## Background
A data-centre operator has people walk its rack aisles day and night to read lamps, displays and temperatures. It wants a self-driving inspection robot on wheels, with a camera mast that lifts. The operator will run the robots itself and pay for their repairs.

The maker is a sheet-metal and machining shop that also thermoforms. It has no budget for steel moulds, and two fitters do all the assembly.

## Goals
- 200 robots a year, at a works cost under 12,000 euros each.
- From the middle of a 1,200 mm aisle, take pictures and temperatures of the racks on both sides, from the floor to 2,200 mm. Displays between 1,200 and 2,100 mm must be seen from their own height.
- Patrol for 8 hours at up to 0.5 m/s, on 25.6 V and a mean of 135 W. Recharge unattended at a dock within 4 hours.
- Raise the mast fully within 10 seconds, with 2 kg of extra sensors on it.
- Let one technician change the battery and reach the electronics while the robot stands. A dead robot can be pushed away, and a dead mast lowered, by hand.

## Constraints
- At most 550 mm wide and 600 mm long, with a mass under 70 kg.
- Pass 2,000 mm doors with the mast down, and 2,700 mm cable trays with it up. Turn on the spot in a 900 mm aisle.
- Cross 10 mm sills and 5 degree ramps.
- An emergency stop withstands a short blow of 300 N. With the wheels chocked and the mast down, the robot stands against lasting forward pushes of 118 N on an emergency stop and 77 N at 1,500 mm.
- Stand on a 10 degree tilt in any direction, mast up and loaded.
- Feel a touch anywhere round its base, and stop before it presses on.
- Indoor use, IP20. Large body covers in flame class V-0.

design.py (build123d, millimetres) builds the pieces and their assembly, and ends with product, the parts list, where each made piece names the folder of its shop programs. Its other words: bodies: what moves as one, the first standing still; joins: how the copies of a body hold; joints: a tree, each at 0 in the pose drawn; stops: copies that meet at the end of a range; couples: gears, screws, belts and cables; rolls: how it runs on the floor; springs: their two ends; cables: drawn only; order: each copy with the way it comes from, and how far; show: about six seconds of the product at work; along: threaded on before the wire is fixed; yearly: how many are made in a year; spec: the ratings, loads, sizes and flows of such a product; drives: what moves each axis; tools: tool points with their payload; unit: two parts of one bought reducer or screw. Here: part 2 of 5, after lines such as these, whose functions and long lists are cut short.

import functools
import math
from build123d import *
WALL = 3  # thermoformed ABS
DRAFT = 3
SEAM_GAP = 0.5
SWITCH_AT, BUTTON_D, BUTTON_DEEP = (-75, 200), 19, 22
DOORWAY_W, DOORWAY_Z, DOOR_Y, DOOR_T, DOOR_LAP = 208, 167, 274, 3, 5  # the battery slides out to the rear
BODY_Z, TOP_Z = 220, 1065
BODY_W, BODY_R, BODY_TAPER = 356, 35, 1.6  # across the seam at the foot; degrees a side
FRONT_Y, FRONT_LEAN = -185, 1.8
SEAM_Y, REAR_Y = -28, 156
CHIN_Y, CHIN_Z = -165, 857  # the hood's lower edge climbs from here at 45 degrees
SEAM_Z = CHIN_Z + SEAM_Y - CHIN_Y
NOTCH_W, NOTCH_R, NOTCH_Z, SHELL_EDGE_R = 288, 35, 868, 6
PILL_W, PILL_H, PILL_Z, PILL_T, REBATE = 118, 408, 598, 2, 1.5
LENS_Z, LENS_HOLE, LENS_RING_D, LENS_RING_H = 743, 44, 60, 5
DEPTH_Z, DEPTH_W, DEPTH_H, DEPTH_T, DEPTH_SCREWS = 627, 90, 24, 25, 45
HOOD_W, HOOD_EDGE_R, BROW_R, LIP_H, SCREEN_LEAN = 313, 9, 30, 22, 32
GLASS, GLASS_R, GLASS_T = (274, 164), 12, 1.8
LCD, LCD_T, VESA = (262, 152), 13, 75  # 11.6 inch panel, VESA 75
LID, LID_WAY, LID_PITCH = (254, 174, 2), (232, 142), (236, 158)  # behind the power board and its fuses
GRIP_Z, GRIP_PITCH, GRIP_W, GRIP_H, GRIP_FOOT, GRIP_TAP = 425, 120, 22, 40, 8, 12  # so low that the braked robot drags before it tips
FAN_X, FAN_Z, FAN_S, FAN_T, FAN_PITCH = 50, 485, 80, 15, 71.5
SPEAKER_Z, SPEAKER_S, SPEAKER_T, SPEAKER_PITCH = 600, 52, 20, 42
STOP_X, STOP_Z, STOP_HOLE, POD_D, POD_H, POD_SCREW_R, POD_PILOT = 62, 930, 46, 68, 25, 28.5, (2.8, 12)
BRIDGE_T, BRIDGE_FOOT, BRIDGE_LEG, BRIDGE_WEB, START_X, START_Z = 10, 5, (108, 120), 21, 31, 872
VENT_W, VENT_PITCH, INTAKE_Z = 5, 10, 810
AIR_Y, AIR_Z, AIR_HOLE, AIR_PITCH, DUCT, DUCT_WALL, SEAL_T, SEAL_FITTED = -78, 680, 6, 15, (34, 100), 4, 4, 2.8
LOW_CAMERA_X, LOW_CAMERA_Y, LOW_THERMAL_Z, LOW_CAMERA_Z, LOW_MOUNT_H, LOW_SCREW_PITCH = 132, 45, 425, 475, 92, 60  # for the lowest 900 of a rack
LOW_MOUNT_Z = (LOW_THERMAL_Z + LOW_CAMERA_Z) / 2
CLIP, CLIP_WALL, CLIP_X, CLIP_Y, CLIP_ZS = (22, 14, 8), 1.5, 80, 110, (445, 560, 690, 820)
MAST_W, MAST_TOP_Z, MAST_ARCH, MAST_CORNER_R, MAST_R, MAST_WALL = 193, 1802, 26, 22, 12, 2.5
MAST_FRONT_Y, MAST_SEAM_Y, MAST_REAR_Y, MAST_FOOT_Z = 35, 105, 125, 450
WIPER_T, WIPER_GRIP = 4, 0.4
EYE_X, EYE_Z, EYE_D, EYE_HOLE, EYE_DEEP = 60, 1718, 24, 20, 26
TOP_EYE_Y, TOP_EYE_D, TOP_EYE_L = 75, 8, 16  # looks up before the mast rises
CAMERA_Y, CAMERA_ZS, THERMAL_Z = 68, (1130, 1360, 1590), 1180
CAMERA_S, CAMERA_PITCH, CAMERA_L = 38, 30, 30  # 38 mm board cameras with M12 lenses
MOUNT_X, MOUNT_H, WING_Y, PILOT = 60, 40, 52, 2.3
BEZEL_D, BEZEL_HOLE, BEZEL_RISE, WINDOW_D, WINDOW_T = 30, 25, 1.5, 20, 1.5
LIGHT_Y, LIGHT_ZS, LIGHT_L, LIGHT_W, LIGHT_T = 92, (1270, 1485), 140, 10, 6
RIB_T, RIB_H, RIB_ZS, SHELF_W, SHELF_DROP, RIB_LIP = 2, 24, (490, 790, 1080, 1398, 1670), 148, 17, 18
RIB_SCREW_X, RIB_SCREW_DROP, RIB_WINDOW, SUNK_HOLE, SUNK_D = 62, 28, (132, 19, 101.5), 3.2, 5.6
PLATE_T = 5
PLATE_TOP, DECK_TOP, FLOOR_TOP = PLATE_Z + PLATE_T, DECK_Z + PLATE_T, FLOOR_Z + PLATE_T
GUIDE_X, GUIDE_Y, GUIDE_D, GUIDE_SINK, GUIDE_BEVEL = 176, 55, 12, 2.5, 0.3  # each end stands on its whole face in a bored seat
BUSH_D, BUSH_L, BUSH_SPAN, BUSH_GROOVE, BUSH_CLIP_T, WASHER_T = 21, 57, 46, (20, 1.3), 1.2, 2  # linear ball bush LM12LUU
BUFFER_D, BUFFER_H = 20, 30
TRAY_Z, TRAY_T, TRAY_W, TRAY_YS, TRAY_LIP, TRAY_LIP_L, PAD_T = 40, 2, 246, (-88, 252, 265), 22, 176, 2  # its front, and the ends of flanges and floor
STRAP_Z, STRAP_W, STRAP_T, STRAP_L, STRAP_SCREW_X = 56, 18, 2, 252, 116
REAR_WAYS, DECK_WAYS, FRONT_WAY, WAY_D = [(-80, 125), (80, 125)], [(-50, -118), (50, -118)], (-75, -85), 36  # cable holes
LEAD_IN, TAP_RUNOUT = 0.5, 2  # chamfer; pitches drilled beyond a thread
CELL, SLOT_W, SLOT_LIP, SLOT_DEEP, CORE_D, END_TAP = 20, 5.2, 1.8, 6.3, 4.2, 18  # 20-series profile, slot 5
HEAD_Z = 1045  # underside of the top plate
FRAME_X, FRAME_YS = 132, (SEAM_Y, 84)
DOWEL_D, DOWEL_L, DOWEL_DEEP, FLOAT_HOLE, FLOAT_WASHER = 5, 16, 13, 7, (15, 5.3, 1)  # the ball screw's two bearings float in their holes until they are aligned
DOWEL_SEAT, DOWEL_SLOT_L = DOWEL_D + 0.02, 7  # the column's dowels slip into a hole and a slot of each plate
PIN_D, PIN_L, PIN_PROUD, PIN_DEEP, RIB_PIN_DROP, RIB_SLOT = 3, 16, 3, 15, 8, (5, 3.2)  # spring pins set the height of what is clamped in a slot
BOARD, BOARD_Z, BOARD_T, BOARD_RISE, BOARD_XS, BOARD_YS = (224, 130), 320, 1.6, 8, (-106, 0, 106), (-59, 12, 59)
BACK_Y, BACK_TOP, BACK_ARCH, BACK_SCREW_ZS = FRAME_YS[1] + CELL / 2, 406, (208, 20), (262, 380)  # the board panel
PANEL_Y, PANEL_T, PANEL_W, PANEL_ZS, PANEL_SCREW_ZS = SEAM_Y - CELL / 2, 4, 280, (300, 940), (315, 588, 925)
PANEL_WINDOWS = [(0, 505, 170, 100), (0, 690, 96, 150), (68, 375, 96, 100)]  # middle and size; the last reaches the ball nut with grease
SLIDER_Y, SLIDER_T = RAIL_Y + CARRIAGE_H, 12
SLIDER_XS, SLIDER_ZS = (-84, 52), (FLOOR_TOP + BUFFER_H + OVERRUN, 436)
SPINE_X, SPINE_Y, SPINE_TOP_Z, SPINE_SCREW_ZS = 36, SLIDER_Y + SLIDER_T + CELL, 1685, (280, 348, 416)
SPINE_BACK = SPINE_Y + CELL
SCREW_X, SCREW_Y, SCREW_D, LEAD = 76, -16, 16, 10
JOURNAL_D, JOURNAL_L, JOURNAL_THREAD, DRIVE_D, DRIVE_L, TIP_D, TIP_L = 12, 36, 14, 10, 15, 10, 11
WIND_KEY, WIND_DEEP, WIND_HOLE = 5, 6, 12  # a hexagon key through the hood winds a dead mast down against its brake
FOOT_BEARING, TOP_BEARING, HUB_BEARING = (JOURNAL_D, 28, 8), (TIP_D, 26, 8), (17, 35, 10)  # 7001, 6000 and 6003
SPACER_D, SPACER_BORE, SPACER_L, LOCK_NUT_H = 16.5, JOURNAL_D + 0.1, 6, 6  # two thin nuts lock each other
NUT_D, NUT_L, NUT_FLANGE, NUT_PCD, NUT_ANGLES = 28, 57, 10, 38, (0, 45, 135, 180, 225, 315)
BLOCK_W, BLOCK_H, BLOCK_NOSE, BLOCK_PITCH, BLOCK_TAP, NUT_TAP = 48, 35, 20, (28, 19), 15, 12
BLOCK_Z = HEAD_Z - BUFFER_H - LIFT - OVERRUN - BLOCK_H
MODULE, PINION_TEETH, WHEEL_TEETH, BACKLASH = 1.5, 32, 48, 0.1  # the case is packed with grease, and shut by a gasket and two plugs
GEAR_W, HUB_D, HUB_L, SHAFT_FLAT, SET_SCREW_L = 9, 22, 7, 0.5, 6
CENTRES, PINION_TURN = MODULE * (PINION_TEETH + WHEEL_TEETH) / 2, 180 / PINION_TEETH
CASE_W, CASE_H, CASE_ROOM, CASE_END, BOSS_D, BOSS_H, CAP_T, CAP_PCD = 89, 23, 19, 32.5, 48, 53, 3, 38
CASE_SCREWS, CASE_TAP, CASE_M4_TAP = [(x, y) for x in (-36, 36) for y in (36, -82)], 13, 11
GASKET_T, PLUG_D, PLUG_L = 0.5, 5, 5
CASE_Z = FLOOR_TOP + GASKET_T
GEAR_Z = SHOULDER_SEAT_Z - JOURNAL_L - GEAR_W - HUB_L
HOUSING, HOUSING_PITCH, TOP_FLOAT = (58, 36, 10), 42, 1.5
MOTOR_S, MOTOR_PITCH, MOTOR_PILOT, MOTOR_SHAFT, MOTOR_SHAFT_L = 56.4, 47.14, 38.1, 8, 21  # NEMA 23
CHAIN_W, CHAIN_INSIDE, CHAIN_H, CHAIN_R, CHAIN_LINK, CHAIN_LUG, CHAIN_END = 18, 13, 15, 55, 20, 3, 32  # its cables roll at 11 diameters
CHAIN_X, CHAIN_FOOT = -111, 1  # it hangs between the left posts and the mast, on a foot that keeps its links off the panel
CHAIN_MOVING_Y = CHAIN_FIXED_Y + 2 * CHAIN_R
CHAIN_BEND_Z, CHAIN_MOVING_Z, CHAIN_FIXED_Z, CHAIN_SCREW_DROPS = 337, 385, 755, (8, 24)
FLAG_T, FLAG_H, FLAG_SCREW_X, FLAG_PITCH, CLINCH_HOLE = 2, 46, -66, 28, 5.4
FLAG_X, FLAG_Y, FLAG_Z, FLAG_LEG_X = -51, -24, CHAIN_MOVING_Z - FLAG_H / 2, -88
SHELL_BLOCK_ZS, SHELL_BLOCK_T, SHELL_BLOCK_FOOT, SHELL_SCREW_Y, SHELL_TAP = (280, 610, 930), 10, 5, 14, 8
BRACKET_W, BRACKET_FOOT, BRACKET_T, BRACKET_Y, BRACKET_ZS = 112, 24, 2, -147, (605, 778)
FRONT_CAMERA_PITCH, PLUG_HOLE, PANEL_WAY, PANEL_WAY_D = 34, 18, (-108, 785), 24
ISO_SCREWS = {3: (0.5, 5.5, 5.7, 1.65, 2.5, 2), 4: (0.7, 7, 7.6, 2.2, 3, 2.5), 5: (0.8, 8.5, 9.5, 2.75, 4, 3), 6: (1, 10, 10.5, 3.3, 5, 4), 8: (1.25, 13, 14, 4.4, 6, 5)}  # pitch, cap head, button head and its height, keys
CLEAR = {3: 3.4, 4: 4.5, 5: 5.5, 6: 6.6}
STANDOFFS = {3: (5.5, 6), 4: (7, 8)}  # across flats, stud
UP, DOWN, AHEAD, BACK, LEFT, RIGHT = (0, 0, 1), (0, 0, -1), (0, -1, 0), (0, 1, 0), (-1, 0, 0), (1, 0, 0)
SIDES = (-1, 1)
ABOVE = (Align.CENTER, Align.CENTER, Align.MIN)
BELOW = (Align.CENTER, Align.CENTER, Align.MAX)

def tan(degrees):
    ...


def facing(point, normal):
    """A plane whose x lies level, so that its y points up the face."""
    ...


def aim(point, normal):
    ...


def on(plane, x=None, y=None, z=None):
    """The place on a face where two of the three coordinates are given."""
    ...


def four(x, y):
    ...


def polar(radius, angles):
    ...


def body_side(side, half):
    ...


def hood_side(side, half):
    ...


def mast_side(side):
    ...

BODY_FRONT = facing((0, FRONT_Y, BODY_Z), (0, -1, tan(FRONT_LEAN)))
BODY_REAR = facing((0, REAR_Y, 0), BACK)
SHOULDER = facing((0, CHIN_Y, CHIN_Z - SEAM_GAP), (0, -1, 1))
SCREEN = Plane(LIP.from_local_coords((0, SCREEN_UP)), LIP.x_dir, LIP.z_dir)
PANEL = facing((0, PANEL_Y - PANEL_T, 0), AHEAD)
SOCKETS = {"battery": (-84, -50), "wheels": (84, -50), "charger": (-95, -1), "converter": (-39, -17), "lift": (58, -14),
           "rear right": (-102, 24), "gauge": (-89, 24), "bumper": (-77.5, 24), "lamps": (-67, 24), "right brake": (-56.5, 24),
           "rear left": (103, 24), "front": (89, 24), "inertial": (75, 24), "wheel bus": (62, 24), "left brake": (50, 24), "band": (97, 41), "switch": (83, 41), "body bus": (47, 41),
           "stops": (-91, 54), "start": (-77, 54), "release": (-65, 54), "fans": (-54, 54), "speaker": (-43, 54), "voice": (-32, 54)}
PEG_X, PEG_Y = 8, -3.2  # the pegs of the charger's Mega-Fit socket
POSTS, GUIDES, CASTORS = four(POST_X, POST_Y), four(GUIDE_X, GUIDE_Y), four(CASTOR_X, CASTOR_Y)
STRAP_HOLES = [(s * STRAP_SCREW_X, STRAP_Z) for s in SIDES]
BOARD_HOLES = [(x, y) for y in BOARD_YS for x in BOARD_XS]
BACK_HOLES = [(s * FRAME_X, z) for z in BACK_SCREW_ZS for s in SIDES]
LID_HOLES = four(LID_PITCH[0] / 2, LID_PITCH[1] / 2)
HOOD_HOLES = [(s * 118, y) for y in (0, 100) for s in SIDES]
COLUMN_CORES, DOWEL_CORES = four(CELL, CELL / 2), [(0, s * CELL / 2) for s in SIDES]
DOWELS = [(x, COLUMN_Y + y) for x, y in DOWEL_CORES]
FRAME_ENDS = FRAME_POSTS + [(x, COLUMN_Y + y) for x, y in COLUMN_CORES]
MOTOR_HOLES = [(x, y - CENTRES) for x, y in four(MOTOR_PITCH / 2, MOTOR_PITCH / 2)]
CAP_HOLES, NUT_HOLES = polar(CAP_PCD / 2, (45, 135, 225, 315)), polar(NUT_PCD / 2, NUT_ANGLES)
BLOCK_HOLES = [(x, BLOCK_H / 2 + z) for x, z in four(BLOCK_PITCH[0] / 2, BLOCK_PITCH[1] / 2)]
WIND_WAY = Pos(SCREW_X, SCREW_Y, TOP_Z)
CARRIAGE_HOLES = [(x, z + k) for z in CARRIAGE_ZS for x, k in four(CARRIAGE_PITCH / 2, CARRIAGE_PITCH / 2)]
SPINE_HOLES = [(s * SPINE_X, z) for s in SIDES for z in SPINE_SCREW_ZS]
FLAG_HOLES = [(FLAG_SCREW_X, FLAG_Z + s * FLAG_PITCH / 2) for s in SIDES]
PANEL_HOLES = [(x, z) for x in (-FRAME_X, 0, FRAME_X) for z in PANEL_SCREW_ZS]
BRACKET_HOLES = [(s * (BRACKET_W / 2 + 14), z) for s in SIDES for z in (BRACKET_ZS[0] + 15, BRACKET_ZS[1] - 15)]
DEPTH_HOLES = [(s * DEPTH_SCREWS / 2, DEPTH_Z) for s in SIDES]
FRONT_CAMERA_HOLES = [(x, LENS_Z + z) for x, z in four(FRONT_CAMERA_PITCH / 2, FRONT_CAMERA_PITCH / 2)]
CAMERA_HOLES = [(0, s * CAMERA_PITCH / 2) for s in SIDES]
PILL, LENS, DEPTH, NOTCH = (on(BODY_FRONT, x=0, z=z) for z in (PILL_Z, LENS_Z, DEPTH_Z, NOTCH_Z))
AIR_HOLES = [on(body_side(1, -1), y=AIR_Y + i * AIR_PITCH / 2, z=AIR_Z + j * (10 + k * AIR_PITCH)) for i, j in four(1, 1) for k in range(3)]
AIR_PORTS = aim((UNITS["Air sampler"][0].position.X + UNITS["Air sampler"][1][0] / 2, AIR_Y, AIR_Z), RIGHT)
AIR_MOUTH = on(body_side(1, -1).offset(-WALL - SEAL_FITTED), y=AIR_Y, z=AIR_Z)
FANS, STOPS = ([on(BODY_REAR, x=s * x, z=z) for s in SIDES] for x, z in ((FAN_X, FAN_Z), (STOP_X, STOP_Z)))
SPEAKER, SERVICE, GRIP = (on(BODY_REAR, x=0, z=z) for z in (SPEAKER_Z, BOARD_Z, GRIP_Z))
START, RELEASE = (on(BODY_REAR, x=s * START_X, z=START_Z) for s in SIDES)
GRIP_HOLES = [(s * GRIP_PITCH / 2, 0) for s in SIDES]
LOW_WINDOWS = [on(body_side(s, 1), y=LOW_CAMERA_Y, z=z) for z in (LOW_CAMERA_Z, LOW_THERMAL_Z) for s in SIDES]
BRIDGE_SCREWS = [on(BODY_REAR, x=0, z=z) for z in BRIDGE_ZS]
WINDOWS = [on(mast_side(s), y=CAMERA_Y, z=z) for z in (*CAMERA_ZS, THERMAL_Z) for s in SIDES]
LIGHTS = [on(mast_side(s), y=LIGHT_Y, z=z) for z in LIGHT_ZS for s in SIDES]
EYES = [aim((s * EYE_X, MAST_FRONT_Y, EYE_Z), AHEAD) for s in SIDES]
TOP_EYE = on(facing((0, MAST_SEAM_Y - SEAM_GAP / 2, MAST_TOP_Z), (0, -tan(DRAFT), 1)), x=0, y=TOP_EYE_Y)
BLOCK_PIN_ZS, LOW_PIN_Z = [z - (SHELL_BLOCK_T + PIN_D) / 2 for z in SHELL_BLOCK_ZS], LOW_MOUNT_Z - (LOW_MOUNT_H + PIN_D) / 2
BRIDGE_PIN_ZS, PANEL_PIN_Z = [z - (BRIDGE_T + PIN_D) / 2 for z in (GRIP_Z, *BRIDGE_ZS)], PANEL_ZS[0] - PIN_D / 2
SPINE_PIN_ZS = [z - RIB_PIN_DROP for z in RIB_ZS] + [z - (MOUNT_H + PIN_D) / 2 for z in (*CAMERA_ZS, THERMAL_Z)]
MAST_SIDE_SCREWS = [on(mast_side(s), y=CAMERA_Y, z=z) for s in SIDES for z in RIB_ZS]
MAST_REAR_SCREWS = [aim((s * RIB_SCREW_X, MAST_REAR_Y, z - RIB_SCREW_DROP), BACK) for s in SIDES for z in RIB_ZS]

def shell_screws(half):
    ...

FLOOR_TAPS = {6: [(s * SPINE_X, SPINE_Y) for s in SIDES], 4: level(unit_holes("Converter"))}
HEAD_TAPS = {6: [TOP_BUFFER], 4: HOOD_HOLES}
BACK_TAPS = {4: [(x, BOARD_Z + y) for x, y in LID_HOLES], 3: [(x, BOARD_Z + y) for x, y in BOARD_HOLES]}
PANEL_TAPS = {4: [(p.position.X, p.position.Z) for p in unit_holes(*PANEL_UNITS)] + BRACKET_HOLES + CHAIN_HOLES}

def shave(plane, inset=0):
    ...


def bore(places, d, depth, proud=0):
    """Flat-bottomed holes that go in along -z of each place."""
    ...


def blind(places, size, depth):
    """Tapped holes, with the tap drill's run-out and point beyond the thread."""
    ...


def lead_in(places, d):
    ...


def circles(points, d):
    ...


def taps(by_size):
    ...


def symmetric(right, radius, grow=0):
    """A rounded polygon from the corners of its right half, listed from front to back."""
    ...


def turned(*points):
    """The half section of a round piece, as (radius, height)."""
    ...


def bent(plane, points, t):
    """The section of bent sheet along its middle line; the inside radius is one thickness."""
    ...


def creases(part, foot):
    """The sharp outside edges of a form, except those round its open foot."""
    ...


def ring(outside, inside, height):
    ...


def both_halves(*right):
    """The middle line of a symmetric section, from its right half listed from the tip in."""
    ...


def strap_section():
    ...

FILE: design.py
def make_battery_strap():
    """Presses the battery against the tray's lip; the door's two screws hold it."""
    with BuildPart() as strap:
        extrude(bent(Plane.XY, strap_section(), STRAP_T), STRAP_W / 2, both=True)
        bore([aim((x, DOOR_Y, 0), BACK) for x, _ in STRAP_HOLES], CLEAR[4], STRAP_T)
    return strap.part


def make_battery_door():
    """Lies flat; its y is the height over the floor. Its top edge laps over the base cover."""
    x, ear = DOORWAY_W / 2 - 1, STRAP_Z + STRAP_W / 2
    with BuildPart() as door:
        with BuildSketch():
            add(symmetric([(STRAP_L / 2, TRAY_Z + TRAY_T), (STRAP_L / 2, ear), (x, ear), (x, DOORWAY_Z + DOOR_LAP)], 2))
            circles(STRAP_HOLES, CLEAR[4])
        extrude(amount=DOOR_T)
    return door.part


def make_power_board():
    with BuildPart() as board:
        with BuildSketch():
            Rectangle(*BOARD)
            circles(BOARD_HOLES, 3.2)
            circles([(SOCKETS["charger"][0] + side * PEG_X, SOCKETS["charger"][1] + PEG_Y) for side in (-1, 1)], 3)
        extrude(amount=BOARD_T)
    return board.part


# ---------------------------------------------------------------- frame
def dowel_seats(z, way):
    """The hole, next to the rail, places the column; the slot points at it, keeps the column from turning and takes up the scatter of the dowels' distance."""
    slot, hole = (aim((x, y, z), way) for x, y in DOWELS)
    bore([hole], DOWEL_SEAT, PLATE_T)
    lead_in([hole], DOWEL_SEAT)
    for grow, depth, taper in ((0, PLATE_T, 0), (2 * LEAD_IN, 2 * LEAD_IN, 45)):
        with BuildSketch(Plane(slot), mode=Mode.PRIVATE) as mouth:
            SlotOverall(DOWEL_SLOT_L + grow, DOWEL_SEAT + grow, rotation=90)
        extrude(mouth.sketch, amount=-depth, taper=taper, mode=Mode.SUBTRACT)


def make_floor_plate():
    with BuildPart() as plate:
        with BuildSketch():
            add(symmetric([(162, FRONT_Y + 13), (162, REAR_Y - 7)], BODY_R))
            circles(POSTS, CLEAR[6])
            circles(FRAME_ENDS, CLEAR[5])
            circles([(SCREW_X + x, SCREW_Y + y) for x, y in CASE_SCREWS], FLOAT_HOLE)
            circles(REAR_WAYS + [FRONT_WAY], WAY_D)
            taps(FLOOR_TAPS)
        extrude(amount=PLATE_T)
        dowel_seats(PLATE_T, UP)
    return plate.part


def make_top_plate():
    x, gap = FRAME_X + CELL / 2 - 1, MAST_W / 2 + 4
    with BuildPart() as plate:
        with BuildSketch():
            add(symmetric([(x, PANEL_Y - 1), (x, FRAME_YS[1] + 14), (x - 10, 110), (gap, 110), (gap, MAST_FRONT_Y - 4)], 4))
            circles(FRAME_ENDS, CLEAR[5])
            circles([(SCREW_X + s * HOUSING_PITCH / 2, SCREW_Y) for s in SIDES], FLOAT_HOLE)
            circles([(SCREW_X, SCREW_Y)], 22)
            taps(HEAD_TAPS)
        extrude(amount=PLATE_T)
        dowel_seats(0, DOWN)
    return plate.part


def cells(nx, ny):
    return [((i - (nx - 1) / 2) * CELL, (j - (ny - 1) / 2) * CELL) for i in range(nx) for j in range(ny)]


@functools.cache
def profile_section(nx, ny):
    """Slotted aluminium profile of nx by ny cells."""
    lip, floor = CELL / 2 - SLOT_LIP, CELL / 2 - SLOT_DEEP
    slot = [(SLOT_W / 2, CELL / 2 + 1), (SLOT_W / 2, lip), (5.5, lip), (5.5, lip - 1.6), (2.6, floor)]
    slot += [(-x, y) for x, y in reversed(slot)]
    centres = cells(nx, ny)
    with BuildSketch(mode=Mode.PRIVATE) as section:
        RectangleRounded(nx * CELL, ny * CELL, 1.5)
        for x, y in centres:
            for angle, (i, j) in ((0, (0, 1)), (90, (-1, 0)), (180, (0, -1)), (270, (1, 0))):
                with Locations(Location((x, y), angle)):
                    if (x + i * CELL, y + j * CELL) not in centres:
                        Polygon(*slot[::-1], align=None, mode=Mode.SUBTRACT)
                    elif angle in (0, 90):  # the void between two cells
                        half = [(2.6, floor), (8, floor + 5.4), (8, CELL - floor - 5.4), (2.6, CELL - floor)]
                        Polygon(*half, *[(-u, v) for u, v in reversed(half)], align=None, mode=Mode.SUBTRACT)
        circles(centres, CORE_D)
    return section.sketch


def both_ends(cores):
    return [aim((x, y, z), way) for x, y in cores for z, way in ((0, DOWN), (HEAD_Z - FLOOR_TOP, UP))]


# All four posts are drilled alike; a pin goes in from either side.
POST_PIN_HOLES = [aim((CELL / 2, 0, z - FLOOR_TOP), RIGHT) for z in (*BLOCK_PIN_ZS, LOW_PIN_Z)] + [aim((0, CELL / 2, z - FLOOR_TOP), BACK) for z in (*BRIDGE_PIN_ZS, PANEL_PIN_Z)]
SPINE_PIN_HOLES = [aim((0, CELL, z - SLIDER_ZS[0]), BACK) for z in SPINE_PIN_ZS]


def make_frame_post():
    with BuildPart() as post:
        extrude(profile_section(1, 1), HEAD_Z - FLOOR_TOP, dir=UP)
        bore(both_ends([(0, 0)]), 5, END_TAP)
        bore(POST_PIN_HOLES, PIN_D, PIN_DEEP)
    return post.part


def make_column():
    with BuildPart() as column:
        extrude(profile_section(3, 2), HEAD_Z - FLOOR_TOP, dir=UP)
        bore(both_ends(COLUMN_CORES), 5, END_TAP)
        bore(both_ends(DOWEL_CORES), DOWEL_D, DOWEL_DEEP)
    return column.part


def make_spine():
    with BuildPart() as spine:
        extrude(profile_section(1, 2), SPINE_TOP_Z - SLIDER_ZS[0], dir=UP)
        bore(SPINE_PIN_HOLES, PIN_D, PIN_DEEP)
    return spine.part


def make_board_panel():
    """Lies flat; its y is the height over the floor. It stands on the floor plate, and the leads to the front pass under its arch."""
    x, (arch, rise) = FRAME_X + CELL / 2, BACK_ARCH
    with BuildPart() as panel:
        with BuildSketch():
            add(symmetric([(arch / 2, FLOOR_TOP + rise), (arch / 2, FLOOR_TOP), (x, FLOOR_TOP), (x, BACK_TOP)], 4))
            circles(BACK_HOLES, CLEAR[5])
            taps(BACK_TAPS)
        extrude(amount=PANEL_T)
    return panel.part

def low_mount_section():
    foot, web, jog = FRAME_X + (CELL + RIB_T) / 2, LOW_CAMERA_X - RIB_T / 2, FRAME_YS[1] - CELL / 2 - 4
    return [(web, LOW_CAMERA_Y - CAMERA_S / 2 - 2), (web, jog), (foot, jog), (foot, BACK_Y - 1)]


LOW_MOUNT_BOLTS = [aim((FRAME_X + CELL / 2 + RIB_T, FRAME_YS[1], s * LOW_SCREW_PITCH / 2), RIGHT) for s in SIDES]
LOW_MOUNT_PILOTS = [aim((LOW_CAMERA_X, LOW_CAMERA_Y, z - LOW_MOUNT_Z + k), RIGHT) for z in (LOW_THERMAL_Z, LOW_CAMERA_Z) for _, k in CAMERA_HOLES]


def make_low_camera_mount():
    """Carries a rack camera and a thermal camera on a rear post; on the left it is turned over."""
    with BuildPart() as mount:
        extrude(bent(Plane.XY, low_mount_section(), RIB_T), LOW_MOUNT_H / 2, both=True)
        bore(LOW_MOUNT_BOLTS, CLEAR[5], RIB_T)
        bore(LOW_MOUNT_PILOTS, PILOT, RIB_T)
    return mount.part


def make_equipment_panel():
    """Lies flat; its y is the height over the floor."""
    with BuildPart() as panel:
        with BuildSketch():
            with Locations((0, sum(PANEL_ZS) / 2)):
                RectangleRounded(PANEL_W, PANEL_ZS[1] - PANEL_ZS[0], 5)
            circles(PANEL_HOLES, CLEAR[5])
            circles([PANEL_WAY], PANEL_WAY_D)
            for x, z, width, height in PANEL_WINDOWS:
                with Locations((x, z)):
                    RectangleRounded(width, height, 10, mode=Mode.SUBTRACT)
            taps(PANEL_TAPS)
        extrude(amount=-PANEL_T)
    return panel.part


def camera_bracket_section():
    x, foot = (BRACKET_W - BRACKET_T) / 2, PANEL.origin.Y - BRACKET_T / 2
    return both_halves((BRACKET_W / 2 + BRACKET_FOOT, foot), (x, foot), (x, BRACKET_Y + BRACKET_T / 2))


def make_camera_bracket():
    t = BRACKET_T
    with BuildPart() as bracket:
        extrude(bent(Plane.XY.offset(BRACKET_ZS[0]), camera_bracket_section(), t), BRACKET_ZS[1] - BRACKET_ZS[0], dir=UP)
        bore([aim((i, PANEL.origin.Y - t, z), AHEAD) for i, z in BRACKET_HOLES], CLEAR[4], t)
        bore([aim((i, BRACKET_Y, z), AHEAD) for i, z in DEPTH_HOLES + FRONT_CAMERA_HOLES], CLEAR[3], t)
        bore([aim((0, BRACKET_Y, z), AHEAD) for z in (DEPTH_Z, LENS_Z)], PLUG_HOLE, t)  # for the plugs
    return bracket.part


def shell_block_holes(z):
    here = Pos(FRAME_X + CELL / 2, SEAM_Y, z).inverse()
    return [here * on(body_side(1, half), y=SEAM_Y + half * SHELL_SCREW_Y, z=z) * Pos(0, 0, -WALL) for half in SIDES]


def shell_block_outline(z):
    """A fork on a post's outer face, keyed in its slot; each shell bears on one prong."""
    def reach(y):
        return on(body_side(1, 1).offset(-WALL), y=SEAM_Y + y, z=z + SHELL_BLOCK_T / 2).position.X - FRAME_X - CELL / 2

    near, far, key = SHELL_SCREW_Y - 7, SHELL_SCREW_Y + 7, SLOT_W / 2 - 0.2
    half = [(-0.8, key), (0, key), (0, far), (reach(far), far), (reach(near), near), (SHELL_BLOCK_FOOT, near)]
    with BuildSketch(mode=Mode.PRIVATE) as plan:
        Polygon(*[(x, -y) for x, y in half], *half[::-1], align=None)
        fillet([v for v in plan.vertices() if abs(v.Y) > CELL / 4], 1.5)
    return plan.sketch


def shell_block(z):
    with BuildPart() as block:
        extrude(shell_block_outline(z), SHELL_BLOCK_T / 2, both=True)
        bore([aim((SHELL_BLOCK_FOOT, 0, 0), (1, 0, 0))], CLEAR[5], CELL)
        blind(shell_block_holes(z), 4, SHELL_TAP)
    return block.part


def make_low_shell_block():
    return shell_block(SHELL_BLOCK_ZS[0])


def make_middle_shell_block():
    return shell_block(SHELL_BLOCK_ZS[1])


def make_high_shell_block():
    return shell_block(SHELL_BLOCK_ZS[2])


BRIDGE_BOLTS = [aim((s * FRAME_X, BACK_Y + BRIDGE_FOOT, 0), BACK) for s in SIDES]
BRIDGE_TAP = aim((0, REAR_Y - WALL, 0), BACK)
GRIP_TAPS = [BRIDGE_TAP * Pos(x, y) for x, y in GRIP_HOLES]


def stop_bridge_outline():
    """Reaches round the mast from the rear posts, and takes a blow on the stop buttons off the shell."""
    (inner, outer), toe, back = BRIDGE_LEG, FRAME_X + CELL / 2, REAR_Y - WALL
    right = [(inner, back - BRIDGE_WEB), (inner, BACK_Y), (toe, BACK_Y), (toe, BACK_Y + BRIDGE_FOOT), (outer, BACK_Y + BRIDGE_FOOT), (outer, back)]
    with BuildSketch(mode=Mode.PRIVATE) as plan:
        Polygon(*right, *[(-x, y) for x, y in reversed(right)], align=None)
        fillet([v for v in plan.vertices() if v.Y > BACK_Y + CELL], 8)
        fillet([v for v in plan.vertices() if v.Y < BACK_Y + CELL], 1.5)
    return plan.sketch


def bridge(seats, size, depth):
    with BuildPart() as piece:
        extrude(stop_bridge_outline(), BRIDGE_T / 2, both=True)
        bore(BRIDGE_BOLTS, CLEAR[5], BRIDGE_FOOT)
        blind(seats, size, depth)
    return piece.part


def make_stop_bridge():
    return bridge([BRIDGE_TAP], 4, SHELL_TAP)


def make_grip_bridge():
    return bridge(GRIP_TAPS, 5, GRIP_TAP)


# ---------------------------------------------------------------- lift
def gear_case_outline():
    with BuildSketch(mode=Mode.PRIVATE) as plan:
        with Locations((0, CASE_W / 2)):
            RectangleRounded(CASE_W, CASE_W / 2 + CENTRES + CASE_END, 8, align=(Align.CENTER, Align.MAX))
    return plan.sketch


def gear_room(teeth):
    return MODULE * (teeth + 2) + 4


GEAR_ROOMS = [(0, gear_room(WHEEL_TEETH)), (-CENTRES, gear_room(PINION_TEETH))]
# A key reaches each gear's set screw through a tapped hole, which is then plugged: its mouth, and the wall there
CASE_PORTS = [(aim((CASE_W / 2, y, GEAR_Z + HUB_L / 2 - CASE_Z), RIGHT), (CASE_W - d) / 2) for y, d in GEAR_ROOMS]


def make_case_gasket():
    with BuildPart() as gasket:
        with BuildSketch():
            add(gear_case_outline())
            circles(CASE_SCREWS, FLOAT_HOLE)
            for y, d in GEAR_ROOMS:
                circles([(0, y)], d)
        extrude(amount=GASKET_T)
    return gasket.part


def make_gear_case():
    seat = 2 * FOOT_BEARING[2]
    with BuildPart() as case:
        extrude(gear_case_outline(), CASE_H, dir=UP)
        Cylinder(BOSS_D / 2, BOSS_H, align=ABOVE)
        for y, d in GEAR_ROOMS:
            bore([aim((0, y, 0), DOWN)], d, CASE_ROOM)
        for port, wall in CASE_PORTS:
            bore([port], PLUG_D, wall + 1)
        bore([Pos(0, 0, BOSS_H)], FOOT_BEARING[1], seat)  # H7
        bore([Pos(0, 0, BOSS_H)], FOOT_BEARING[1] - 4, BOSS_H)
        bore([Pos(0, -CENTRES, CASE_H)], MOTOR_PILOT + 0.1, CASE_H)
        lead_in([Pos(0, 0, BOSS_H)], FOOT_BEARING[1])
        lead_in([Pos(0, -CENTRES, CASE_H)], MOTOR_PILOT + 0.1)
        blind([Pos(x, y, BOSS_H) for x, y in CAP_HOLES], 4, CASE_M4_TAP)
        blind([Pos(x, y, CASE_H) for x, y in MOTOR_HOLES], 4, CASE_M4_TAP)
        blind([aim((x, y, 0), DOWN) for x, y in CASE_SCREWS], 5, CASE_TAP)
    return case.part


def make_bearing_cap():
    with BuildPart() as cap:
        with BuildSketch():
            Circle(BOSS_D / 2)
            circles([(0, 0)], FOOT_BEARING[1] - 4)
            circles(CAP_HOLES, CLEAR[4])
        extrude(amount=CAP_T)
    return cap.part


def make_bearing_spacer():
    return ring(SPACER_D, SPACER_BORE, SPACER_L)


def set_screw_way(turn):
    return Rot(0, 0, -turn) * aim((HUB_D / 2, 0, HUB_L / 2), RIGHT)


def gear(teeth, shaft, turn=0):
    """Involute spur gear, 20 degrees, with its hub below; its set screw points along +x once it is turned into mesh."""
    pitch = MODULE * teeth / 2
    base, tip, root = pitch * math.cos(math.radians(20)), pitch + MODULE, pitch - 1.25 * MODULE
    involute = lambda r: math.sqrt(max((r / base) ** 2 - 1, 0)) - math.acos(min(base / r, 1))
    half = lambda r: math.degrees((math.pi * MODULE / 2 - BACKLASH) / (2 * pitch) + involute(pitch) - involute(r))
    radii = [root + (tip - root) * k / 5 for k in range(6)]
    with BuildPart() as wheel:
        with BuildSketch(Plane.XY.offset(HUB_L)):
            with BuildLine():
                for k in range(teeth):
                    a = 360 * k / teeth
                    rising, falling = ([polar(r, [a + s * half(r)])[0] for r in radii] for s in SIDES)
                    Spline(*rising)
                    ThreePointArc(rising[-1], polar(tip, [a])[0], falling[-1])
                    Spline(*falling[::-1])
                    ThreePointArc(falling[0], *polar(root, [a + 180 / teeth, a + 360 / teeth - half(root)]))
            make_face()
        extrude(amount=GEAR_W)
        Cylinder(HUB_D / 2, HUB_L, align=ABOVE)
        bore([Pos(0, 0, HUB_L + GEAR_W)], shaft, HUB_L + GEAR_W)  # H7
        lead_in([Pos(0, 0, HUB_L + GEAR_W)], shaft)
        bore([set_screw_way(turn)], 4, HUB_D / 2)
    return wheel.part


def make_pinion():
    return gear(PINION_TEETH, MOTOR_SHAFT, PINION_TURN)


def make_gear_wheel():
    return gear(WHEEL_TEETH, DRIVE_D)


def nut_block_outline():
    with BuildSketch(mode=Mode.PRIVATE) as plan:
        with Locations((0, -BLOCK_NOSE)):
            RectangleRounded(BLOCK_W, BLOCK_NOSE + SLIDER_Y - SCREW_Y, 3, align=(Align.CENTER, Align.MIN))
    return plan.sketch


def make_nut_block():
    with BuildPart() as block:
        extrude(nut_block_outline(), BLOCK_H, dir=UP)
        bore([Pos(0, 0, BLOCK_H)], NUT_D, BLOCK_H)  # H7, the nut's pilot
        lead_in([aim((0, 0, 0), DOWN)], NUT_D)
        blind([aim((x, y, 0), DOWN) for x, y in NUT_HOLES], 5, NUT_TAP)
        blind([aim((x, SLIDER_Y - SCREW_Y, z), BACK) for x, z in BLOCK_HOLES], 5, BLOCK_TAP)
    return block.part


def make_bearing_housing():
    with BuildPart() as housing:
        with BuildSketch():
            RectangleRounded(*HOUSING[:2], 8)
            circles([(0, 0)], TOP_BEARING[1])  # H7; the outer ring is free to slide
            circles([(s * HOUSING_PITCH / 2, 0) for s in SIDES], 5)
        extrude(amount=HOUSING[2])
        lead_in([aim((0, 0, 0), DOWN), Pos(0, 0, HOUSING[2])], TOP_BEARING[1])
    return housing.part


def slider_outline():
    (left, right), (low, high), arm = SLIDER_XS, SLIDER_ZS, SCREW_X + BLOCK_W / 2
    with BuildSketch(mode=Mode.PRIVATE) as plan:
        Polygon((-right, low), (right, low), (right, BLOCK_Z - 50), (arm, BLOCK_Z - 2), (arm, high), (left, high), (left, FLAG_Z - FLAG_H / 2), (-right, FLAG_Z - FLAG_H), align=None)
        fillet(plan.vertices(), 6)
    return plan.sketch


SLIDER_HOLES = {CLEAR[4]: CARRIAGE_HOLES + FLAG_HOLES, CLEAR[5]: SPINE_HOLES + [(SCREW_X + x, BLOCK_Z + z) for x, z in BLOCK_HOLES]}


def make_slider():
    """Lies flat; its y is the height over the floor."""
    with BuildPart() as slider:
        with BuildSketch():
            add(slider_outline())
            for d, points in SLIDER_HOLES.items():
                circles(points, d)
        extrude(amount=-SLIDER_T)
    return slider.part


CHAIN_END_SEAT = aim((CHAIN_X, CHAIN_MOVING_Y - CHAIN_H / 2, CHAIN_MOVING_Z), AHEAD)


def chain_bracket_section():
    """The middle line of the flange under the chain's end, a leg past the slider's edge, the web on the slider, and the flag."""
    flange, web, flag = CHAIN_END_SEAT.position.Y - FLAG_T / 2, SLIDER_Y - FLAG_T / 2, FLAG_X + FLAG_T / 2
    return [(CHAIN_X - CHAIN_W / 2, flange), (FLAG_LEG_X, flange), (FLAG_LEG_X, web), (flag, web), (flag, FLAG_Y)]


def make_chain_bracket():
    """Carries the drag chain's moving end, and is the limit switches' flag."""
    t = FLAG_T
    with BuildPart() as bracket:
        extrude(bent(Plane.XY, chain_bracket_section(), t), FLAG_H / 2, both=True)
        bore([aim((i, SLIDER_Y, z - FLAG_Z), BACK) for i, z in FLAG_HOLES], CLINCH_HOLE, t)
        bore([aim((CHAIN_X, CHAIN_END_SEAT.position.Y, FLAG_H / 2 - drop), BACK) for drop in CHAIN_SCREW_DROPS], CLEAR[4], t)
    return bracket.part


# ---------------------------------------------------------------- body covers
def shell_form(half, inset, low, high, past):
    """The front (-1) or rear (1) shell as a solid, less inset, reaching past the seam."""
    with BuildPart() as form:
        with Locations((0, SEAM_Y - half * past, low)):
            Box(BODY_W + 20, BODY_W, high - low, align=(Align.CENTER, Align.MIN if half > 0 else Align.MAX, Align.MIN))
        for plane in (body_side(-1, half), body_side(1, half), BODY_REAR if half > 0 else BODY_FRONT):
            shave(plane, inset)
        fillet([e for e in form.edges() if e.length > BODY_W * 1.5 and abs(e.center().Y - SEAM_Y) > 100], BODY_R - inset)
        if half < 0:
            shave(SHOULDER, inset)
            shoulder = max(form.faces(), key=lambda f: f.normal_at().dot(SHOULDER.z_dir))
            fillet(shoulder.edges().sort_by(Axis.Z)[:-1], SHELL_EDGE_R - inset)
    return form.part


def pill_outline(play=0):
    with BuildSketch(mode=Mode.PRIVATE) as outline:
        SlotOverall(PILL_H + 2 * play, PILL_W + 2 * play, rotation=90)
    return outline.sketch


def depth_window():
    with BuildSketch(mode=Mode.PRIVATE) as outline:
        SlotOverall(DEPTH_W + 1.5, DEPTH_H + 1.5)
    return outline.sketch


def make_front_shell():
    with BuildPart() as shell:
        add(shell_form(-1, 0, BODY_Z, TOP_Z, -SEAM_GAP / 2))
        add(shell_form(-1, WALL, BODY_Z - 5, TOP_Z, 5), mode=Mode.SUBTRACT)
        with BuildSketch(NOTCH):
            RectangleRounded(NOTCH_W, NOTCH_W, NOTCH_R, align=(Align.CENTER, Align.MIN))
        extrude(amount=-BODY_W, mode=Mode.SUBTRACT)
        extrude(PILL * pill_outline(0.3), REBATE, both=True, mode=Mode.SUBTRACT)
        extrude(DEPTH * depth_window(), 5, both=True, mode=Mode.SUBTRACT)
        bore([LENS], LENS_HOLE + 2, 5)
        bore(shell_screws(-1), CLEAR[4], 5, 1)
        bore(AIR_HOLES, AIR_HOLE, 5, 1)  # the air sampler breathes here
    return shell.part


def duct_section():
    with BuildSketch(mode=Mode.PRIVATE) as section:
        RectangleRounded(*DUCT, 6)
        with Locations(*[(0, s * (DUCT[1] - DUCT_WALL) / 4) for s in SIDES]):
            RectangleRounded(DUCT[0] - 2 * DUCT_WALL, (DUCT[1] - 3 * DUCT_WALL) / 2, 2, mode=Mode.SUBTRACT)
    return section.sketch


def make_air_duct():
    """Leads the aisle's air from the shell's lower holes to the sampler, and back to the upper ones."""
    with BuildPart() as duct:
        extrude(duct_section(), DUCT[0], dir=UP)
        shave(Plane(AIR_PORTS.inverse() * AIR_MOUTH))
    return duct.part


def make_duct_seal():
    with BuildPart() as seal:
        extrude(duct_section(), SEAL_T, dir=UP)
    return seal.part


def lid_outline(play=0):
    with BuildSketch(mode=Mode.PRIVATE) as outline:
        RectangleRounded(LID[0] + 2 * play, LID[1] + 2 * play, 8 + play)
    return outline.sketch


def lid_way():
    with BuildSketch(mode=Mode.PRIVATE) as outline:
        RectangleRounded(*LID_WAY, 8)
    return outline.sketch


def make_service_lid():
    with BuildPart() as lid:
        with BuildSketch():
            add(lid_outline())
            circles(LID_HOLES, CLEAR[4])
        extrude(amount=LID[2])
    return lid.part


def vents():
    """Slots in the rear shell, as (x, z, length)."""
    def grille(x, z, d):
        rows = int(d // VENT_PITCH)
        return [(x, z + v, round(2 * math.sqrt((d / 2) ** 2 - v * v))) for v in [(k - (rows - 1) / 2) * VENT_PITCH for k in range(rows)]]

    intake = [(s * 55, INTAKE_Z + k * VENT_PITCH, 90) for s in SIDES for k in range(-3, 4)]
    return grille(-FAN_X, FAN_Z, FAN_S - 6) + grille(FAN_X, FAN_Z, FAN_S - 6) + grille(0, SPEAKER_Z, SPEAKER_S - 10) + intake


FAN_SCREWS = [p * Pos(x, y) for p in FANS for x, y in four(FAN_PITCH / 2, FAN_PITCH / 2)]
SPEAKER_SCREWS = [SPEAKER * Pos(x, y) for x, y in four(SPEAKER_PITCH / 2, SPEAKER_PITCH / 2)]
POD_SCREWS = [p * Pos(s * POD_SCREW_R, 0) for p in STOPS for s in SIDES]
LID_SCREWS, GRIP_SCREWS = [SERVICE * Pos(x, y) for x, y in LID_HOLES], [GRIP * Pos(x, y) for x, y in GRIP_HOLES]
REAR_HOLES = {STOP_HOLE: STOPS, BEZEL_HOLE: LOW_WINDOWS, BUTTON_D + 0.5: [START, RELEASE], CLEAR[5]: GRIP_SCREWS, CLEAR[4]: FAN_SCREWS + BRIDGE_SCREWS + LID_SCREWS, CLEAR[3]: SPEAKER_SCREWS, 4: POD_SCREWS}


def make_rear_shell():
    with BuildPart() as shell:
        add(shell_form(1, 0, BODY_Z, SEAM_Z - SEAM_GAP, -SEAM_GAP / 2))
        add(shell_form(1, WALL, BODY_Z - 5, SEAM_Z + 5, 5), mode=Mode.SUBTRACT)
        with BuildSketch(BODY_REAR):
            for x, z, length in vents():
                with Locations((-x, z)):
                    SlotOverall(length, VENT_W)
        extrude(amount=5, both=True, mode=Mode.SUBTRACT)
        extrude(SERVICE * lid_outline(0.5), REBATE, both=True, mode=Mode.SUBTRACT)
        extrude(SERVICE * lid_way(), WALL + 1, both=True, mode=Mode.SUBTRACT)
        for d, places in REAR_HOLES.items():
            bore(places, d, 5, 1)
        bore(shell_screws(1), CLEAR[4], 5, 1)
    return shell.part


def make_pill_panel():
    with BuildPart() as panel:
        with BuildSketch():
            add(pill_outline())
            circles([(0, (LENS.position - PILL.position).length)], LENS_HOLE)
            with Locations((0, (DEPTH.position - PILL.position).length)):
                add(depth_window(), mode=Mode.SUBTRACT)
        extrude(amount=PILL_T)
    return panel.part


def lens_ring_section():
    r, spigot = LENS_RING_D / 2, LENS_HOLE / 2 - 0.1
    return [(17, -PILL_T), (spigot, -PILL_T), (spigot, 0), (r, 0), (r, 1), (r - 4, LENS_RING_H), (19, LENS_RING_H), (19, 1), (17, 1)]


def make_lens_ring():
    with BuildPart() as piece:
        revolve(turned(*lens_ring_section()), Axis.Z)
    return piece.part


def hood_form(inset, foot_z):
    with BuildPart() as form:
        with Locations((0, 0, foot_z)):
            Box(BODY_W + 20, BODY_W + 20, TOP_Z - inset - foot_z, align=ABOVE)
        for plane in (*[hood_side(s, half) for s, half in four(1, 1)], facing((0, CHIN_Y - WALL, CHIN_Z), (0, -1, tan(DRAFT))), facing((0, REAR_Y, SEAM_Z), (0, 1, tan(DRAFT)))):
            shave(plane, inset)
        upright = lambda: [e for e in form.edges() if abs(e.tangent_at().Z) > 0.9]
        fillet([e for e in upright() if abs(e.center().Y - SEAM_Y) > 50], BODY_R - inset)
        fillet([e for e in upright() if abs(e.center().Y - SEAM_Y) < 5], 200 - inset)
        shave(SCREEN, inset)
        fillet(form.edges().group_by(Axis.Z)[-1].filter_by(Axis.X).sort_by(Axis.Y)[0], BROW_R - inset)
        fillet(creases(form.part, form.faces().sort_by(Axis.Z)[0]), HOOD_EDGE_R - inset)
    return form.part


def mast_section(grow):
    x = MAST_W / 2 - (MAST_SEAM_Y - MAST_FRONT_Y) * tan(DRAFT)
    return symmetric([(x, MAST_FRONT_Y), (MAST_W / 2 + (MAST_REAR_Y - MAST_SEAM_Y) * tan(DRAFT), MAST_REAR_Y)], MAST_R - 2, grow)


def screen_rebate():
    with BuildSketch(mode=Mode.PRIVATE) as outline:
        RectangleRounded(GLASS[0] + 0.6, GLASS[1] + 0.6, GLASS_R + 0.3)
    return outline.sketch


def screen_window():
    with BuildSketch(mode=Mode.PRIVATE) as outline:
        RectangleRounded(LCD[0] + 1, LCD[1] + 1, 7)
    return outline.sketch


def make_hood():
    with BuildPart() as hood:
        add(hood_form(0, CHIN_Z))
        add(hood_form(WALL, CHIN_Z - 5), mode=Mode.SUBTRACT)
        with BuildSketch(Plane.YZ) as edge:
            Polygon((CHIN_Y - 10, CHIN_Z - 10), (BODY_W, CHIN_Z - 10), (BODY_W, SEAM_Z), (SEAM_Y, SEAM_Z), align=None)
            fillet(edge.vertices().sort_by(Axis.X)[1], 5)
        extrude(amount=BODY_W, both=True, mode=Mode.SUBTRACT)
        extrude(SCREEN * screen_rebate(), REBATE, both=True, mode=Mode.SUBTRACT)
        extrude(SCREEN * screen_window(), WALL + 1, both=True, mode=Mode.SUBTRACT)
        extrude(Pos(0, 0, TOP_Z) * mast_section(3), WALL + 1, both=True, mode=Mode.SUBTRACT)
        bore([Pos(x, y, TOP_Z) for x, y in HOOD_HOLES], CLEAR[4], 5, 1)
        bore([WIND_WAY], WIND_HOLE, 5, 1)
    return hood.part


def make_screen_clamp():
    """Screwed to the screen's back; its two feet bear on the inside of the hood."""
    length, back = LCD[1] + 22, REBATE + LCD_T
    with BuildPart() as clamp:
        with Locations((0, 0, -WALL - 0.02)):
            Box(16, length, back + 4 - WALL - 0.02, align=BELOW)
        chamfer(clamp.faces().sort_by(Axis.Z)[0].edges().filter_by(Axis.X), 4)
        Box(16, LCD[1] + 4, back, align=BELOW, mode=Mode.SUBTRACT)
        bore([Pos(0, s * VESA / 2) for s in SIDES], CLEAR[4], 2 * back)
    return clamp.part


def make_mast_wiper():
    """Its lip is cut smaller than the mast, and bends against it."""
    skin = [(MAST_W / 2 - abs(y - MAST_SEAM_Y) * tan(DRAFT), y) for y in (MAST_FRONT_Y, MAST_SEAM_Y, MAST_REAR_Y)]
    with BuildPart() as wiper:
        with BuildSketch():
            add(mast_section(11))
            add(symmetric(skin, MAST_R, -WIPER_GRIP), mode=Mode.SUBTRACT)
        extrude(amount=-WIPER_T)
    return wiper.part


def stop_pod_section():
    r, room, hole = POD_D / 2, STOP_HOLE / 2, 22.3 / 2  # for a 22 mm button
    return [(hole, POD_H), (hole, POD_H - 2), (room, POD_H - 2), (room, 0), (r, 0), (r, POD_H - 3), (r - 3, POD_H)]


def make_stop_pod():
    """The yellow ground of a stop button; it holds the contacts clear of the mast."""
    with BuildPart() as pod:
        revolve(turned(*stop_pod_section()), Axis.Z)
        bore([aim((s * POD_SCREW_R, 0, 0), DOWN) for s in SIDES], *POD_PILOT)
    return pod.part


# ---------------------------------------------------------------- mast
def mast_form(half, inset, foot_z, past):
    """The mast's front (-1) or rear (1) cover as a solid, less inset, reaching past the seam."""
    seam = MAST_SEAM_Y + half * SEAM_GAP / 2
    depth = abs((MAST_REAR_Y if half > 0 else MAST_FRONT_Y) - seam) - inset + past
    shrink = inset / math.cos(math.radians(DRAFT)) - past * tan(DRAFT)
    arch = ((MAST_W / 2) ** 2 + MAST_ARCH ** 2) / (2 * MAST_ARCH)
    with BuildPart() as form:
        with BuildSketch(facing((0, seam - half * past, 0), (0, half, 0))) as outline:
            with Locations((0, MAST_TOP_Z - arch)):
                Circle(arch - shrink)
            with Locations((0, foot_z - 40)):
                Rectangle(MAST_W, MAST_TOP_Z - arch - foot_z + 40, align=(Align.CENTER, Align.MIN))
                Rectangle(MAST_W - 2 * shrink, MAST_TOP_Z, align=(Align.CENTER, Align.MIN), mode=Mode.INTERSECT)
            with Locations((0, foot_z - 40)):
                Rectangle(MAST_W - 2 * shrink, MAST_TOP_Z - arch - foot_z + 40, align=(Align.CENTER, Align.MIN))
            fillet([v for v in outline.vertices() if v.Y > MAST_TOP_Z - arch + 1], MAST_CORNER_R - shrink)
        extrude(amount=depth, taper=DRAFT)
        face = form.faces().sort_by(Axis.Y)[0 if half < 0 else -1]
        fillet(face.edges().sort_by(Axis.Z)[1:], MAST_R - inset)
        shave(facing((0, 0, foot_z), DOWN))
    return form.part


def countersunk(places):
    bore(places, SUNK_HOLE, MAST_WALL + 1, 1)
    with Locations(*places):
        Cone(SUNK_D / 2 - 1.3, SUNK_D / 2, 1.3, align=BELOW, mode=Mode.SUBTRACT)

def make_mast_front_cover():
    with BuildPart() as cover:
        add(mast_form(-1, 0, MAST_FOOT_Z, 0))
        add(mast_form(-1, MAST_WALL, MAST_FOOT_Z - 5, 5), mode=Mode.SUBTRACT)
        bore(EYES, EYE_HOLE + 0.5, 5, 1)
        bore([TOP_EYE], TOP_EYE_D + 0.3, 5, 1)
        bore(WINDOWS, BEZEL_HOLE, 5, 1)
        for place in LIGHTS:
            with BuildSketch(facing(place.position, (math.copysign(1, place.position.X), 0, 0))):
                SlotOverall(LIGHT_L + 0.8, LIGHT_W + 0.8, rotation=90)
            extrude(amount=5, both=True, mode=Mode.SUBTRACT)
        countersunk(MAST_SIDE_SCREWS)
    return cover.part


def make_mast_rear_cover():
    with BuildPart() as cover:
        add(mast_form(1, 0, MAST_FOOT_Z, 0))
        add(mast_form(1, MAST_WALL, MAST_FOOT_Z - 5, 5), mode=Mode.SUBTRACT)
        countersunk(MAST_REAR_SCREWS)
    return cover.part


def rib_sections():
    """The middle lines of the web with its two wings, and of the shelf with its lip."""
    web, lip = SPINE_BACK + RIB_T / 2, MAST_REAR_Y - MAST_WALL - RIB_T / 2
    wing = [(on(mast_side(1).offset(-MAST_WALL - RIB_T / 2), y=y, z=0).position.X, y) for y in (WING_Y, web)]
    return both_halves(*wing), [(web, RIB_H / 2), (web, -SHELF_DROP), (lip, -SHELF_DROP), (lip, -SHELF_DROP - RIB_LIP)]


def make_mast_rib():
    """Bolted across both spines; the front cover is screwed to its wings, the rear cover to its lip."""
    wings, shelf = rib_sections()
    with BuildPart() as rib:
        extrude(bent(Plane.XY, wings, RIB_T), RIB_H / 2, both=True)
        extrude(bent(Plane.YZ, shelf, RIB_T), SHELF_W / 2, both=True)
        with BuildSketch(Plane.XY.offset(-SHELF_DROP)):
            with Locations((0, RIB_WINDOW[2])):
                RectangleRounded(*RIB_WINDOW[:2], 5)  # cables
        extrude(amount=RIB_T, both=True, mode=Mode.SUBTRACT)
        with BuildSketch(facing((0, SPINE_BACK, -RIB_PIN_DROP), BACK)):
            with Locations(*[(s * SPINE_X, 0) for s in SIDES]):
                SlotOverall(*RIB_SLOT)  # it hangs on the spines' pins
        extrude(amount=RIB_T, mode=Mode.SUBTRACT)
        bore([aim((s * SPINE_X, SPINE_BACK, 0), AHEAD) for s in SIDES], CLEAR[5], RIB_T)
        bore([on(mast_side(s), y=CAMERA_Y, z=0) for s in SIDES] + [aim((s * RIB_SCREW_X, MAST_REAR_Y, -RIB_SCREW_DROP), BACK) for s in SIDES], PILOT, MAST_WALL + RIB_T + 1)
    return rib.part


def mount_section():
    x = MOUNT_X - RIB_T / 2
    return both_halves((x, WING_Y), (x, SPINE_BACK + RIB_T / 2))


def make_camera_mount():
    """Carries two cameras back to back."""
    with BuildPart() as mount:
        extrude(bent(Plane.XY, mount_section(), RIB_T), MOUNT_H / 2, both=True)
        bore([aim((s * SPINE_X, SPINE_BACK, 0), AHEAD) for s in SIDES], CLEAR[5], RIB_T)
        bore([aim((s * MOUNT_X, CAMERA_Y, z), (s, 0, 0)) for s in SIDES for _, z in CAMERA_HOLES], PILOT, RIB_T)
    return mount.part


def bezel_section():
    r, spigot, seat = BEZEL_D / 2, BEZEL_HOLE / 2 - 0.1, WINDOW_D / 2 + 0.1
    floor = BEZEL_RISE - WINDOW_T - 0.5
    return [(8.5, -MAST_WALL), (spigot, -MAST_WALL), (spigot, 0), (r, 0), (r, 0.5), (r - 1, BEZEL_RISE), (seat, BEZEL_RISE), (seat, floor), (8.5, floor)]


def make_camera_bezel():
    with BuildPart() as bezel:
        revolve(turned(*bezel_section()), Axis.Z)
    return bezel.part


# ---------------------------------------------------------------- standard parts
def lathe_part(*points):
    with BuildPart() as piece:
        revolve(turned(*points), Axis.Z)
    return piece.part


def keyed(body, key, top, depth):
    with BuildPart() as screw:
        add(body)
        with BuildSketch(Plane.XY.offset(top)):
            RegularPolygon(key / 2, 6, major_radius=False)
        extrude(amount=-depth, mode=Mode.SUBTRACT)
    return screw.part


def shank(size, length):
    tip = 0.6 * ISO_SCREWS[size][0]
    return [(0, -length), (size / 2 - tip, -length), (size / 2, tip - length), (size / 2, 0)]


@functools.cache
def cap_screw(size, length):
    """ISO 4762"""
    _, head, _, _, key, _ = ISO_SCREWS[size]
    return keyed(lathe_part(*shank(size, length), (head / 2, 0), (head / 2, 0.9 * size), (0.45 * head, size), (0, size)), key, size, 0.55 * size)


@functools.cache
def button_screw(size, length):
    """ISO 7380"""
    _, _, head, height, _, key = ISO_SCREWS[size]
    with BuildPart() as screw:
        with BuildSketch(Plane.XZ):
            with BuildLine():
                Polyline((0.65 * key, height), (0, height), *shank(size, length), (head / 2, 0), (head / 2, 0.15 * height))
                RadiusArc((head / 2, 0.15 * height), (0.65 * key, height), -0.55 * head)
            make_face()
        revolve(axis=Axis.Z)
    return keyed(screw.part, key, height, 0.6 * height)


@functools.cache
def with_washer(screw, length):
    """An M5 screw with a captive ISO 7089 washer, whose underside lies on z = 0."""
    with BuildPart() as both:
        Cylinder(5, 1, align=ABOVE)
        with Locations((0, 0, 1)):
            add(screw(5, length))
    return both.part


def crossed(body, top, width):
    with BuildPart() as screw:
        add(body)
        with Locations(Pos(0, 0, top), Pos(0, 0, top) * Rot(0, 0, 90)):
            Box(width, 0.7, 1.1, align=BELOW, mode=Mode.SUBTRACT)
    return screw.part


def pointed(d, length):
    return [(0, -length), (0.1 * d, -length), (d / 2, 0.8 * d - length)]


@functools.cache
def tapping_screw(d, length):
    r, h = {2.9: (2.75, 2.4), 3.5: (3.3, 2.9)}[d]
    return crossed(lathe_part(*pointed(d, length), (d / 2, 0), (r, 0), (r, 0.58 * h), (0.68 * r, h), (0, h)), h, d)


def make_countersunk_screw():
    """ISO 7050, 2.9 x 9.5"""
    return crossed(lathe_part(*pointed(2.9, 9.5), (1.45, -1.35), (2.75, -0.05), (0, -0.05)), -0.05, 2.6)


def set_screw(size, length):
    """ISO 4026"""
    return keyed(lathe_part(*shank(size, length), (0, 0)), size / 2, 0, 0.39 * length)


@functools.cache
def hex_nut(bore_d, flats, height):
    corner = flats / math.sqrt(3)
    with BuildPart() as nut:
        with BuildSketch():
            RegularPolygon(flats / 2, 6, major_radius=False)
        extrude(amount=height)
        bevel = (corner - flats / 2) * tan(30)
        add(lathe_part((bore_d / 2, 0), (flats / 2, 0), (corner, bevel), (corner, height - bevel), (flats / 2, height), (bore_d / 2, height)), mode=Mode.INTERSECT)
    return nut.part


@functools.cache
def slot_nut(size):
    """For a slot 5; its shoulders lie on z = 0, and the sprung ball presses on the slot's floor."""
    right = [(2.7, -3.7), (4, -2.4), (4, 0), (2.4, 0), (2.4, 0.8)]
    with BuildPart() as nut:
        with BuildSketch(Plane.YZ.offset(-4)):
            Polygon(*right, *[(-y, z) for y, z in reversed(right)], align=None)
        extrude(amount=11.5)
        with Locations((5.9, 0, -3.5)):
            Sphere(1)
        Cylinder(size / 2, 15, mode=Mode.SUBTRACT)
    return nut.part


@functools.cache
def standoff(size, length):
    pitch, (flats, stud) = ISO_SCREWS[size][0], STANDOFFS[size]
    neck = size / 2 - 0.65 * pitch
    with BuildPart() as piece:
        add(hex_nut(size, flats, length))
        add(lathe_part(*shank(size, stud)[:3], (size / 2, -1.5 * pitch), (neck, -1.5 * pitch), (neck, 0), (size / 2, 0), (size / 2, length - stud), (0, length - stud)))
    return piece.part


def make_clinch_nut():
    return lathe_part((2, -0.9), (CLINCH_HOLE / 2, -0.9), (CLINCH_HOLE / 2, 0), (3.95, 0), (3.95, 2), (2, 2))


def make_bush():
    with BuildPart() as bush:
        add(ring(BUSH_D, GUIDE_D + 0.04, BUSH_L))
        chamfer(bush.edges().filter_by(GeomType.CIRCLE).group_by(SortBy.RADIUS)[-1], 0.4)
        with Locations((0, 0, (BUSH_L - BUSH_SPAN) / 2), (0, 0, (BUSH_L + BUSH_SPAN) / 2 - BUSH_GROOVE[1])):
            add(ring(BUSH_D + 1, *BUSH_GROOVE), mode=Mode.SUBTRACT)
    return bush.part


def make_bush_circlip():
    """DIN 471, 21 x 1.2"""
    r = BUSH_GROOVE[0] / 2
    with BuildPart() as clip:
        with BuildSketch():
            with Locations((0, 0.5)):
                Circle(r + 2.2)
            with Locations((0, -6)):
                Rectangle(11.6, 10, align=(Align.CENTER, Align.MAX))
            Circle(r + 4.1, mode=Mode.INTERSECT)
            Circle(r, mode=Mode.SUBTRACT)
            Rectangle(3.6, 2 * r, align=(Align.CENTER, Align.MAX), mode=Mode.SUBTRACT)
            circles([(s * 3.8, -11.5) for s in SIDES], 2)
        extrude(amount=BUSH_CLIP_T)
    return clip.part


def make_dowel():
    """ISO 2338"""
    r = DOWEL_D / 2
    return lathe_part((0, 0), (r - 0.4, 0), (r, 0.4), (r, DOWEL_L - 0.4), (r - 0.4, DOWEL_L), (0, DOWEL_L))


def make_spring_pin():
    """ISO 8752"""
    r = PIN_D / 2
    with BuildPart() as pin:
        add(lathe_part((r - 0.6, -PIN_L), (r - 0.3, -PIN_L), (r, 0.6 - PIN_L), (r, -0.6), (r - 0.3, 0), (r - 0.6, 0)))
        Box(0.36, PIN_D, PIN_L, align=(Align.CENTER, Align.MAX, Align.MAX), mode=Mode.SUBTRACT)
    return pin.part


def make_grip():
    with BuildPart() as grip:
        with BuildSketch(Plane.XZ):
            RectangleRounded(GRIP_PITCH + GRIP_W, 2 * GRIP_H, 18)
            RectangleRounded(GRIP_PITCH - GRIP_W, 2 * GRIP_H - 20, 8, mode=Mode.SUBTRACT)
        extrude(amount=GRIP_W / 2, both=True)
        fillet(grip.edges().filter_by(Axis.Y, reverse=True), 3)
        shave(facing((0, 0, 0), DOWN))
        seats = [Pos(x, y, GRIP_H) for x, y in GRIP_HOLES]
        bore(seats, 10, GRIP_H - GRIP_FOOT)
        bore(seats, CLEAR[5], GRIP_H)
    return grip.part


def make_cable_clip():
    """The leads run along its y, and go in through the slit."""
    with BuildPart() as clip:
        Box(*CLIP, align=ABOVE)
        fillet(clip.edges().filter_by(Axis.Y).group_by(Axis.Z)[-1], 2)
        with Locations((0, 0, CLIP_WALL)):
            Box(CLIP[0] - 2 * CLIP_WALL, CLIP[1], CLIP[2] - 2 * CLIP_WALL, align=ABOVE, mode=Mode.SUBTRACT)
            Box(2, CLIP[1], CLIP[2], align=ABOVE, mode=Mode.SUBTRACT)
    return clip.part


def make_buffer_stud():
    return lathe_part(*shank(6, PLATE_T + 1), (BUFFER_D / 2, 0), (BUFFER_D / 2, 2), (0, 2))


def make_buffer():
    with BuildPart() as rubber:
        with Locations((0, 0, 2)):
            Cylinder(BUFFER_D / 2, BUFFER_H - 2, align=ABOVE)
        fillet(rubber.edges().group_by(Axis.Z)[-1], 2)
    return rubber.part


def grommet(hole, t):
    r = hole / 2
    return lathe_part((r - 2, -t - 1.5), (r - 0.5, -t - 1.5), (r + 0.6, -t), (r, -t), (r, 0), (r + 3, 0), (r + 2, 1.5), (r - 2, 1.5))
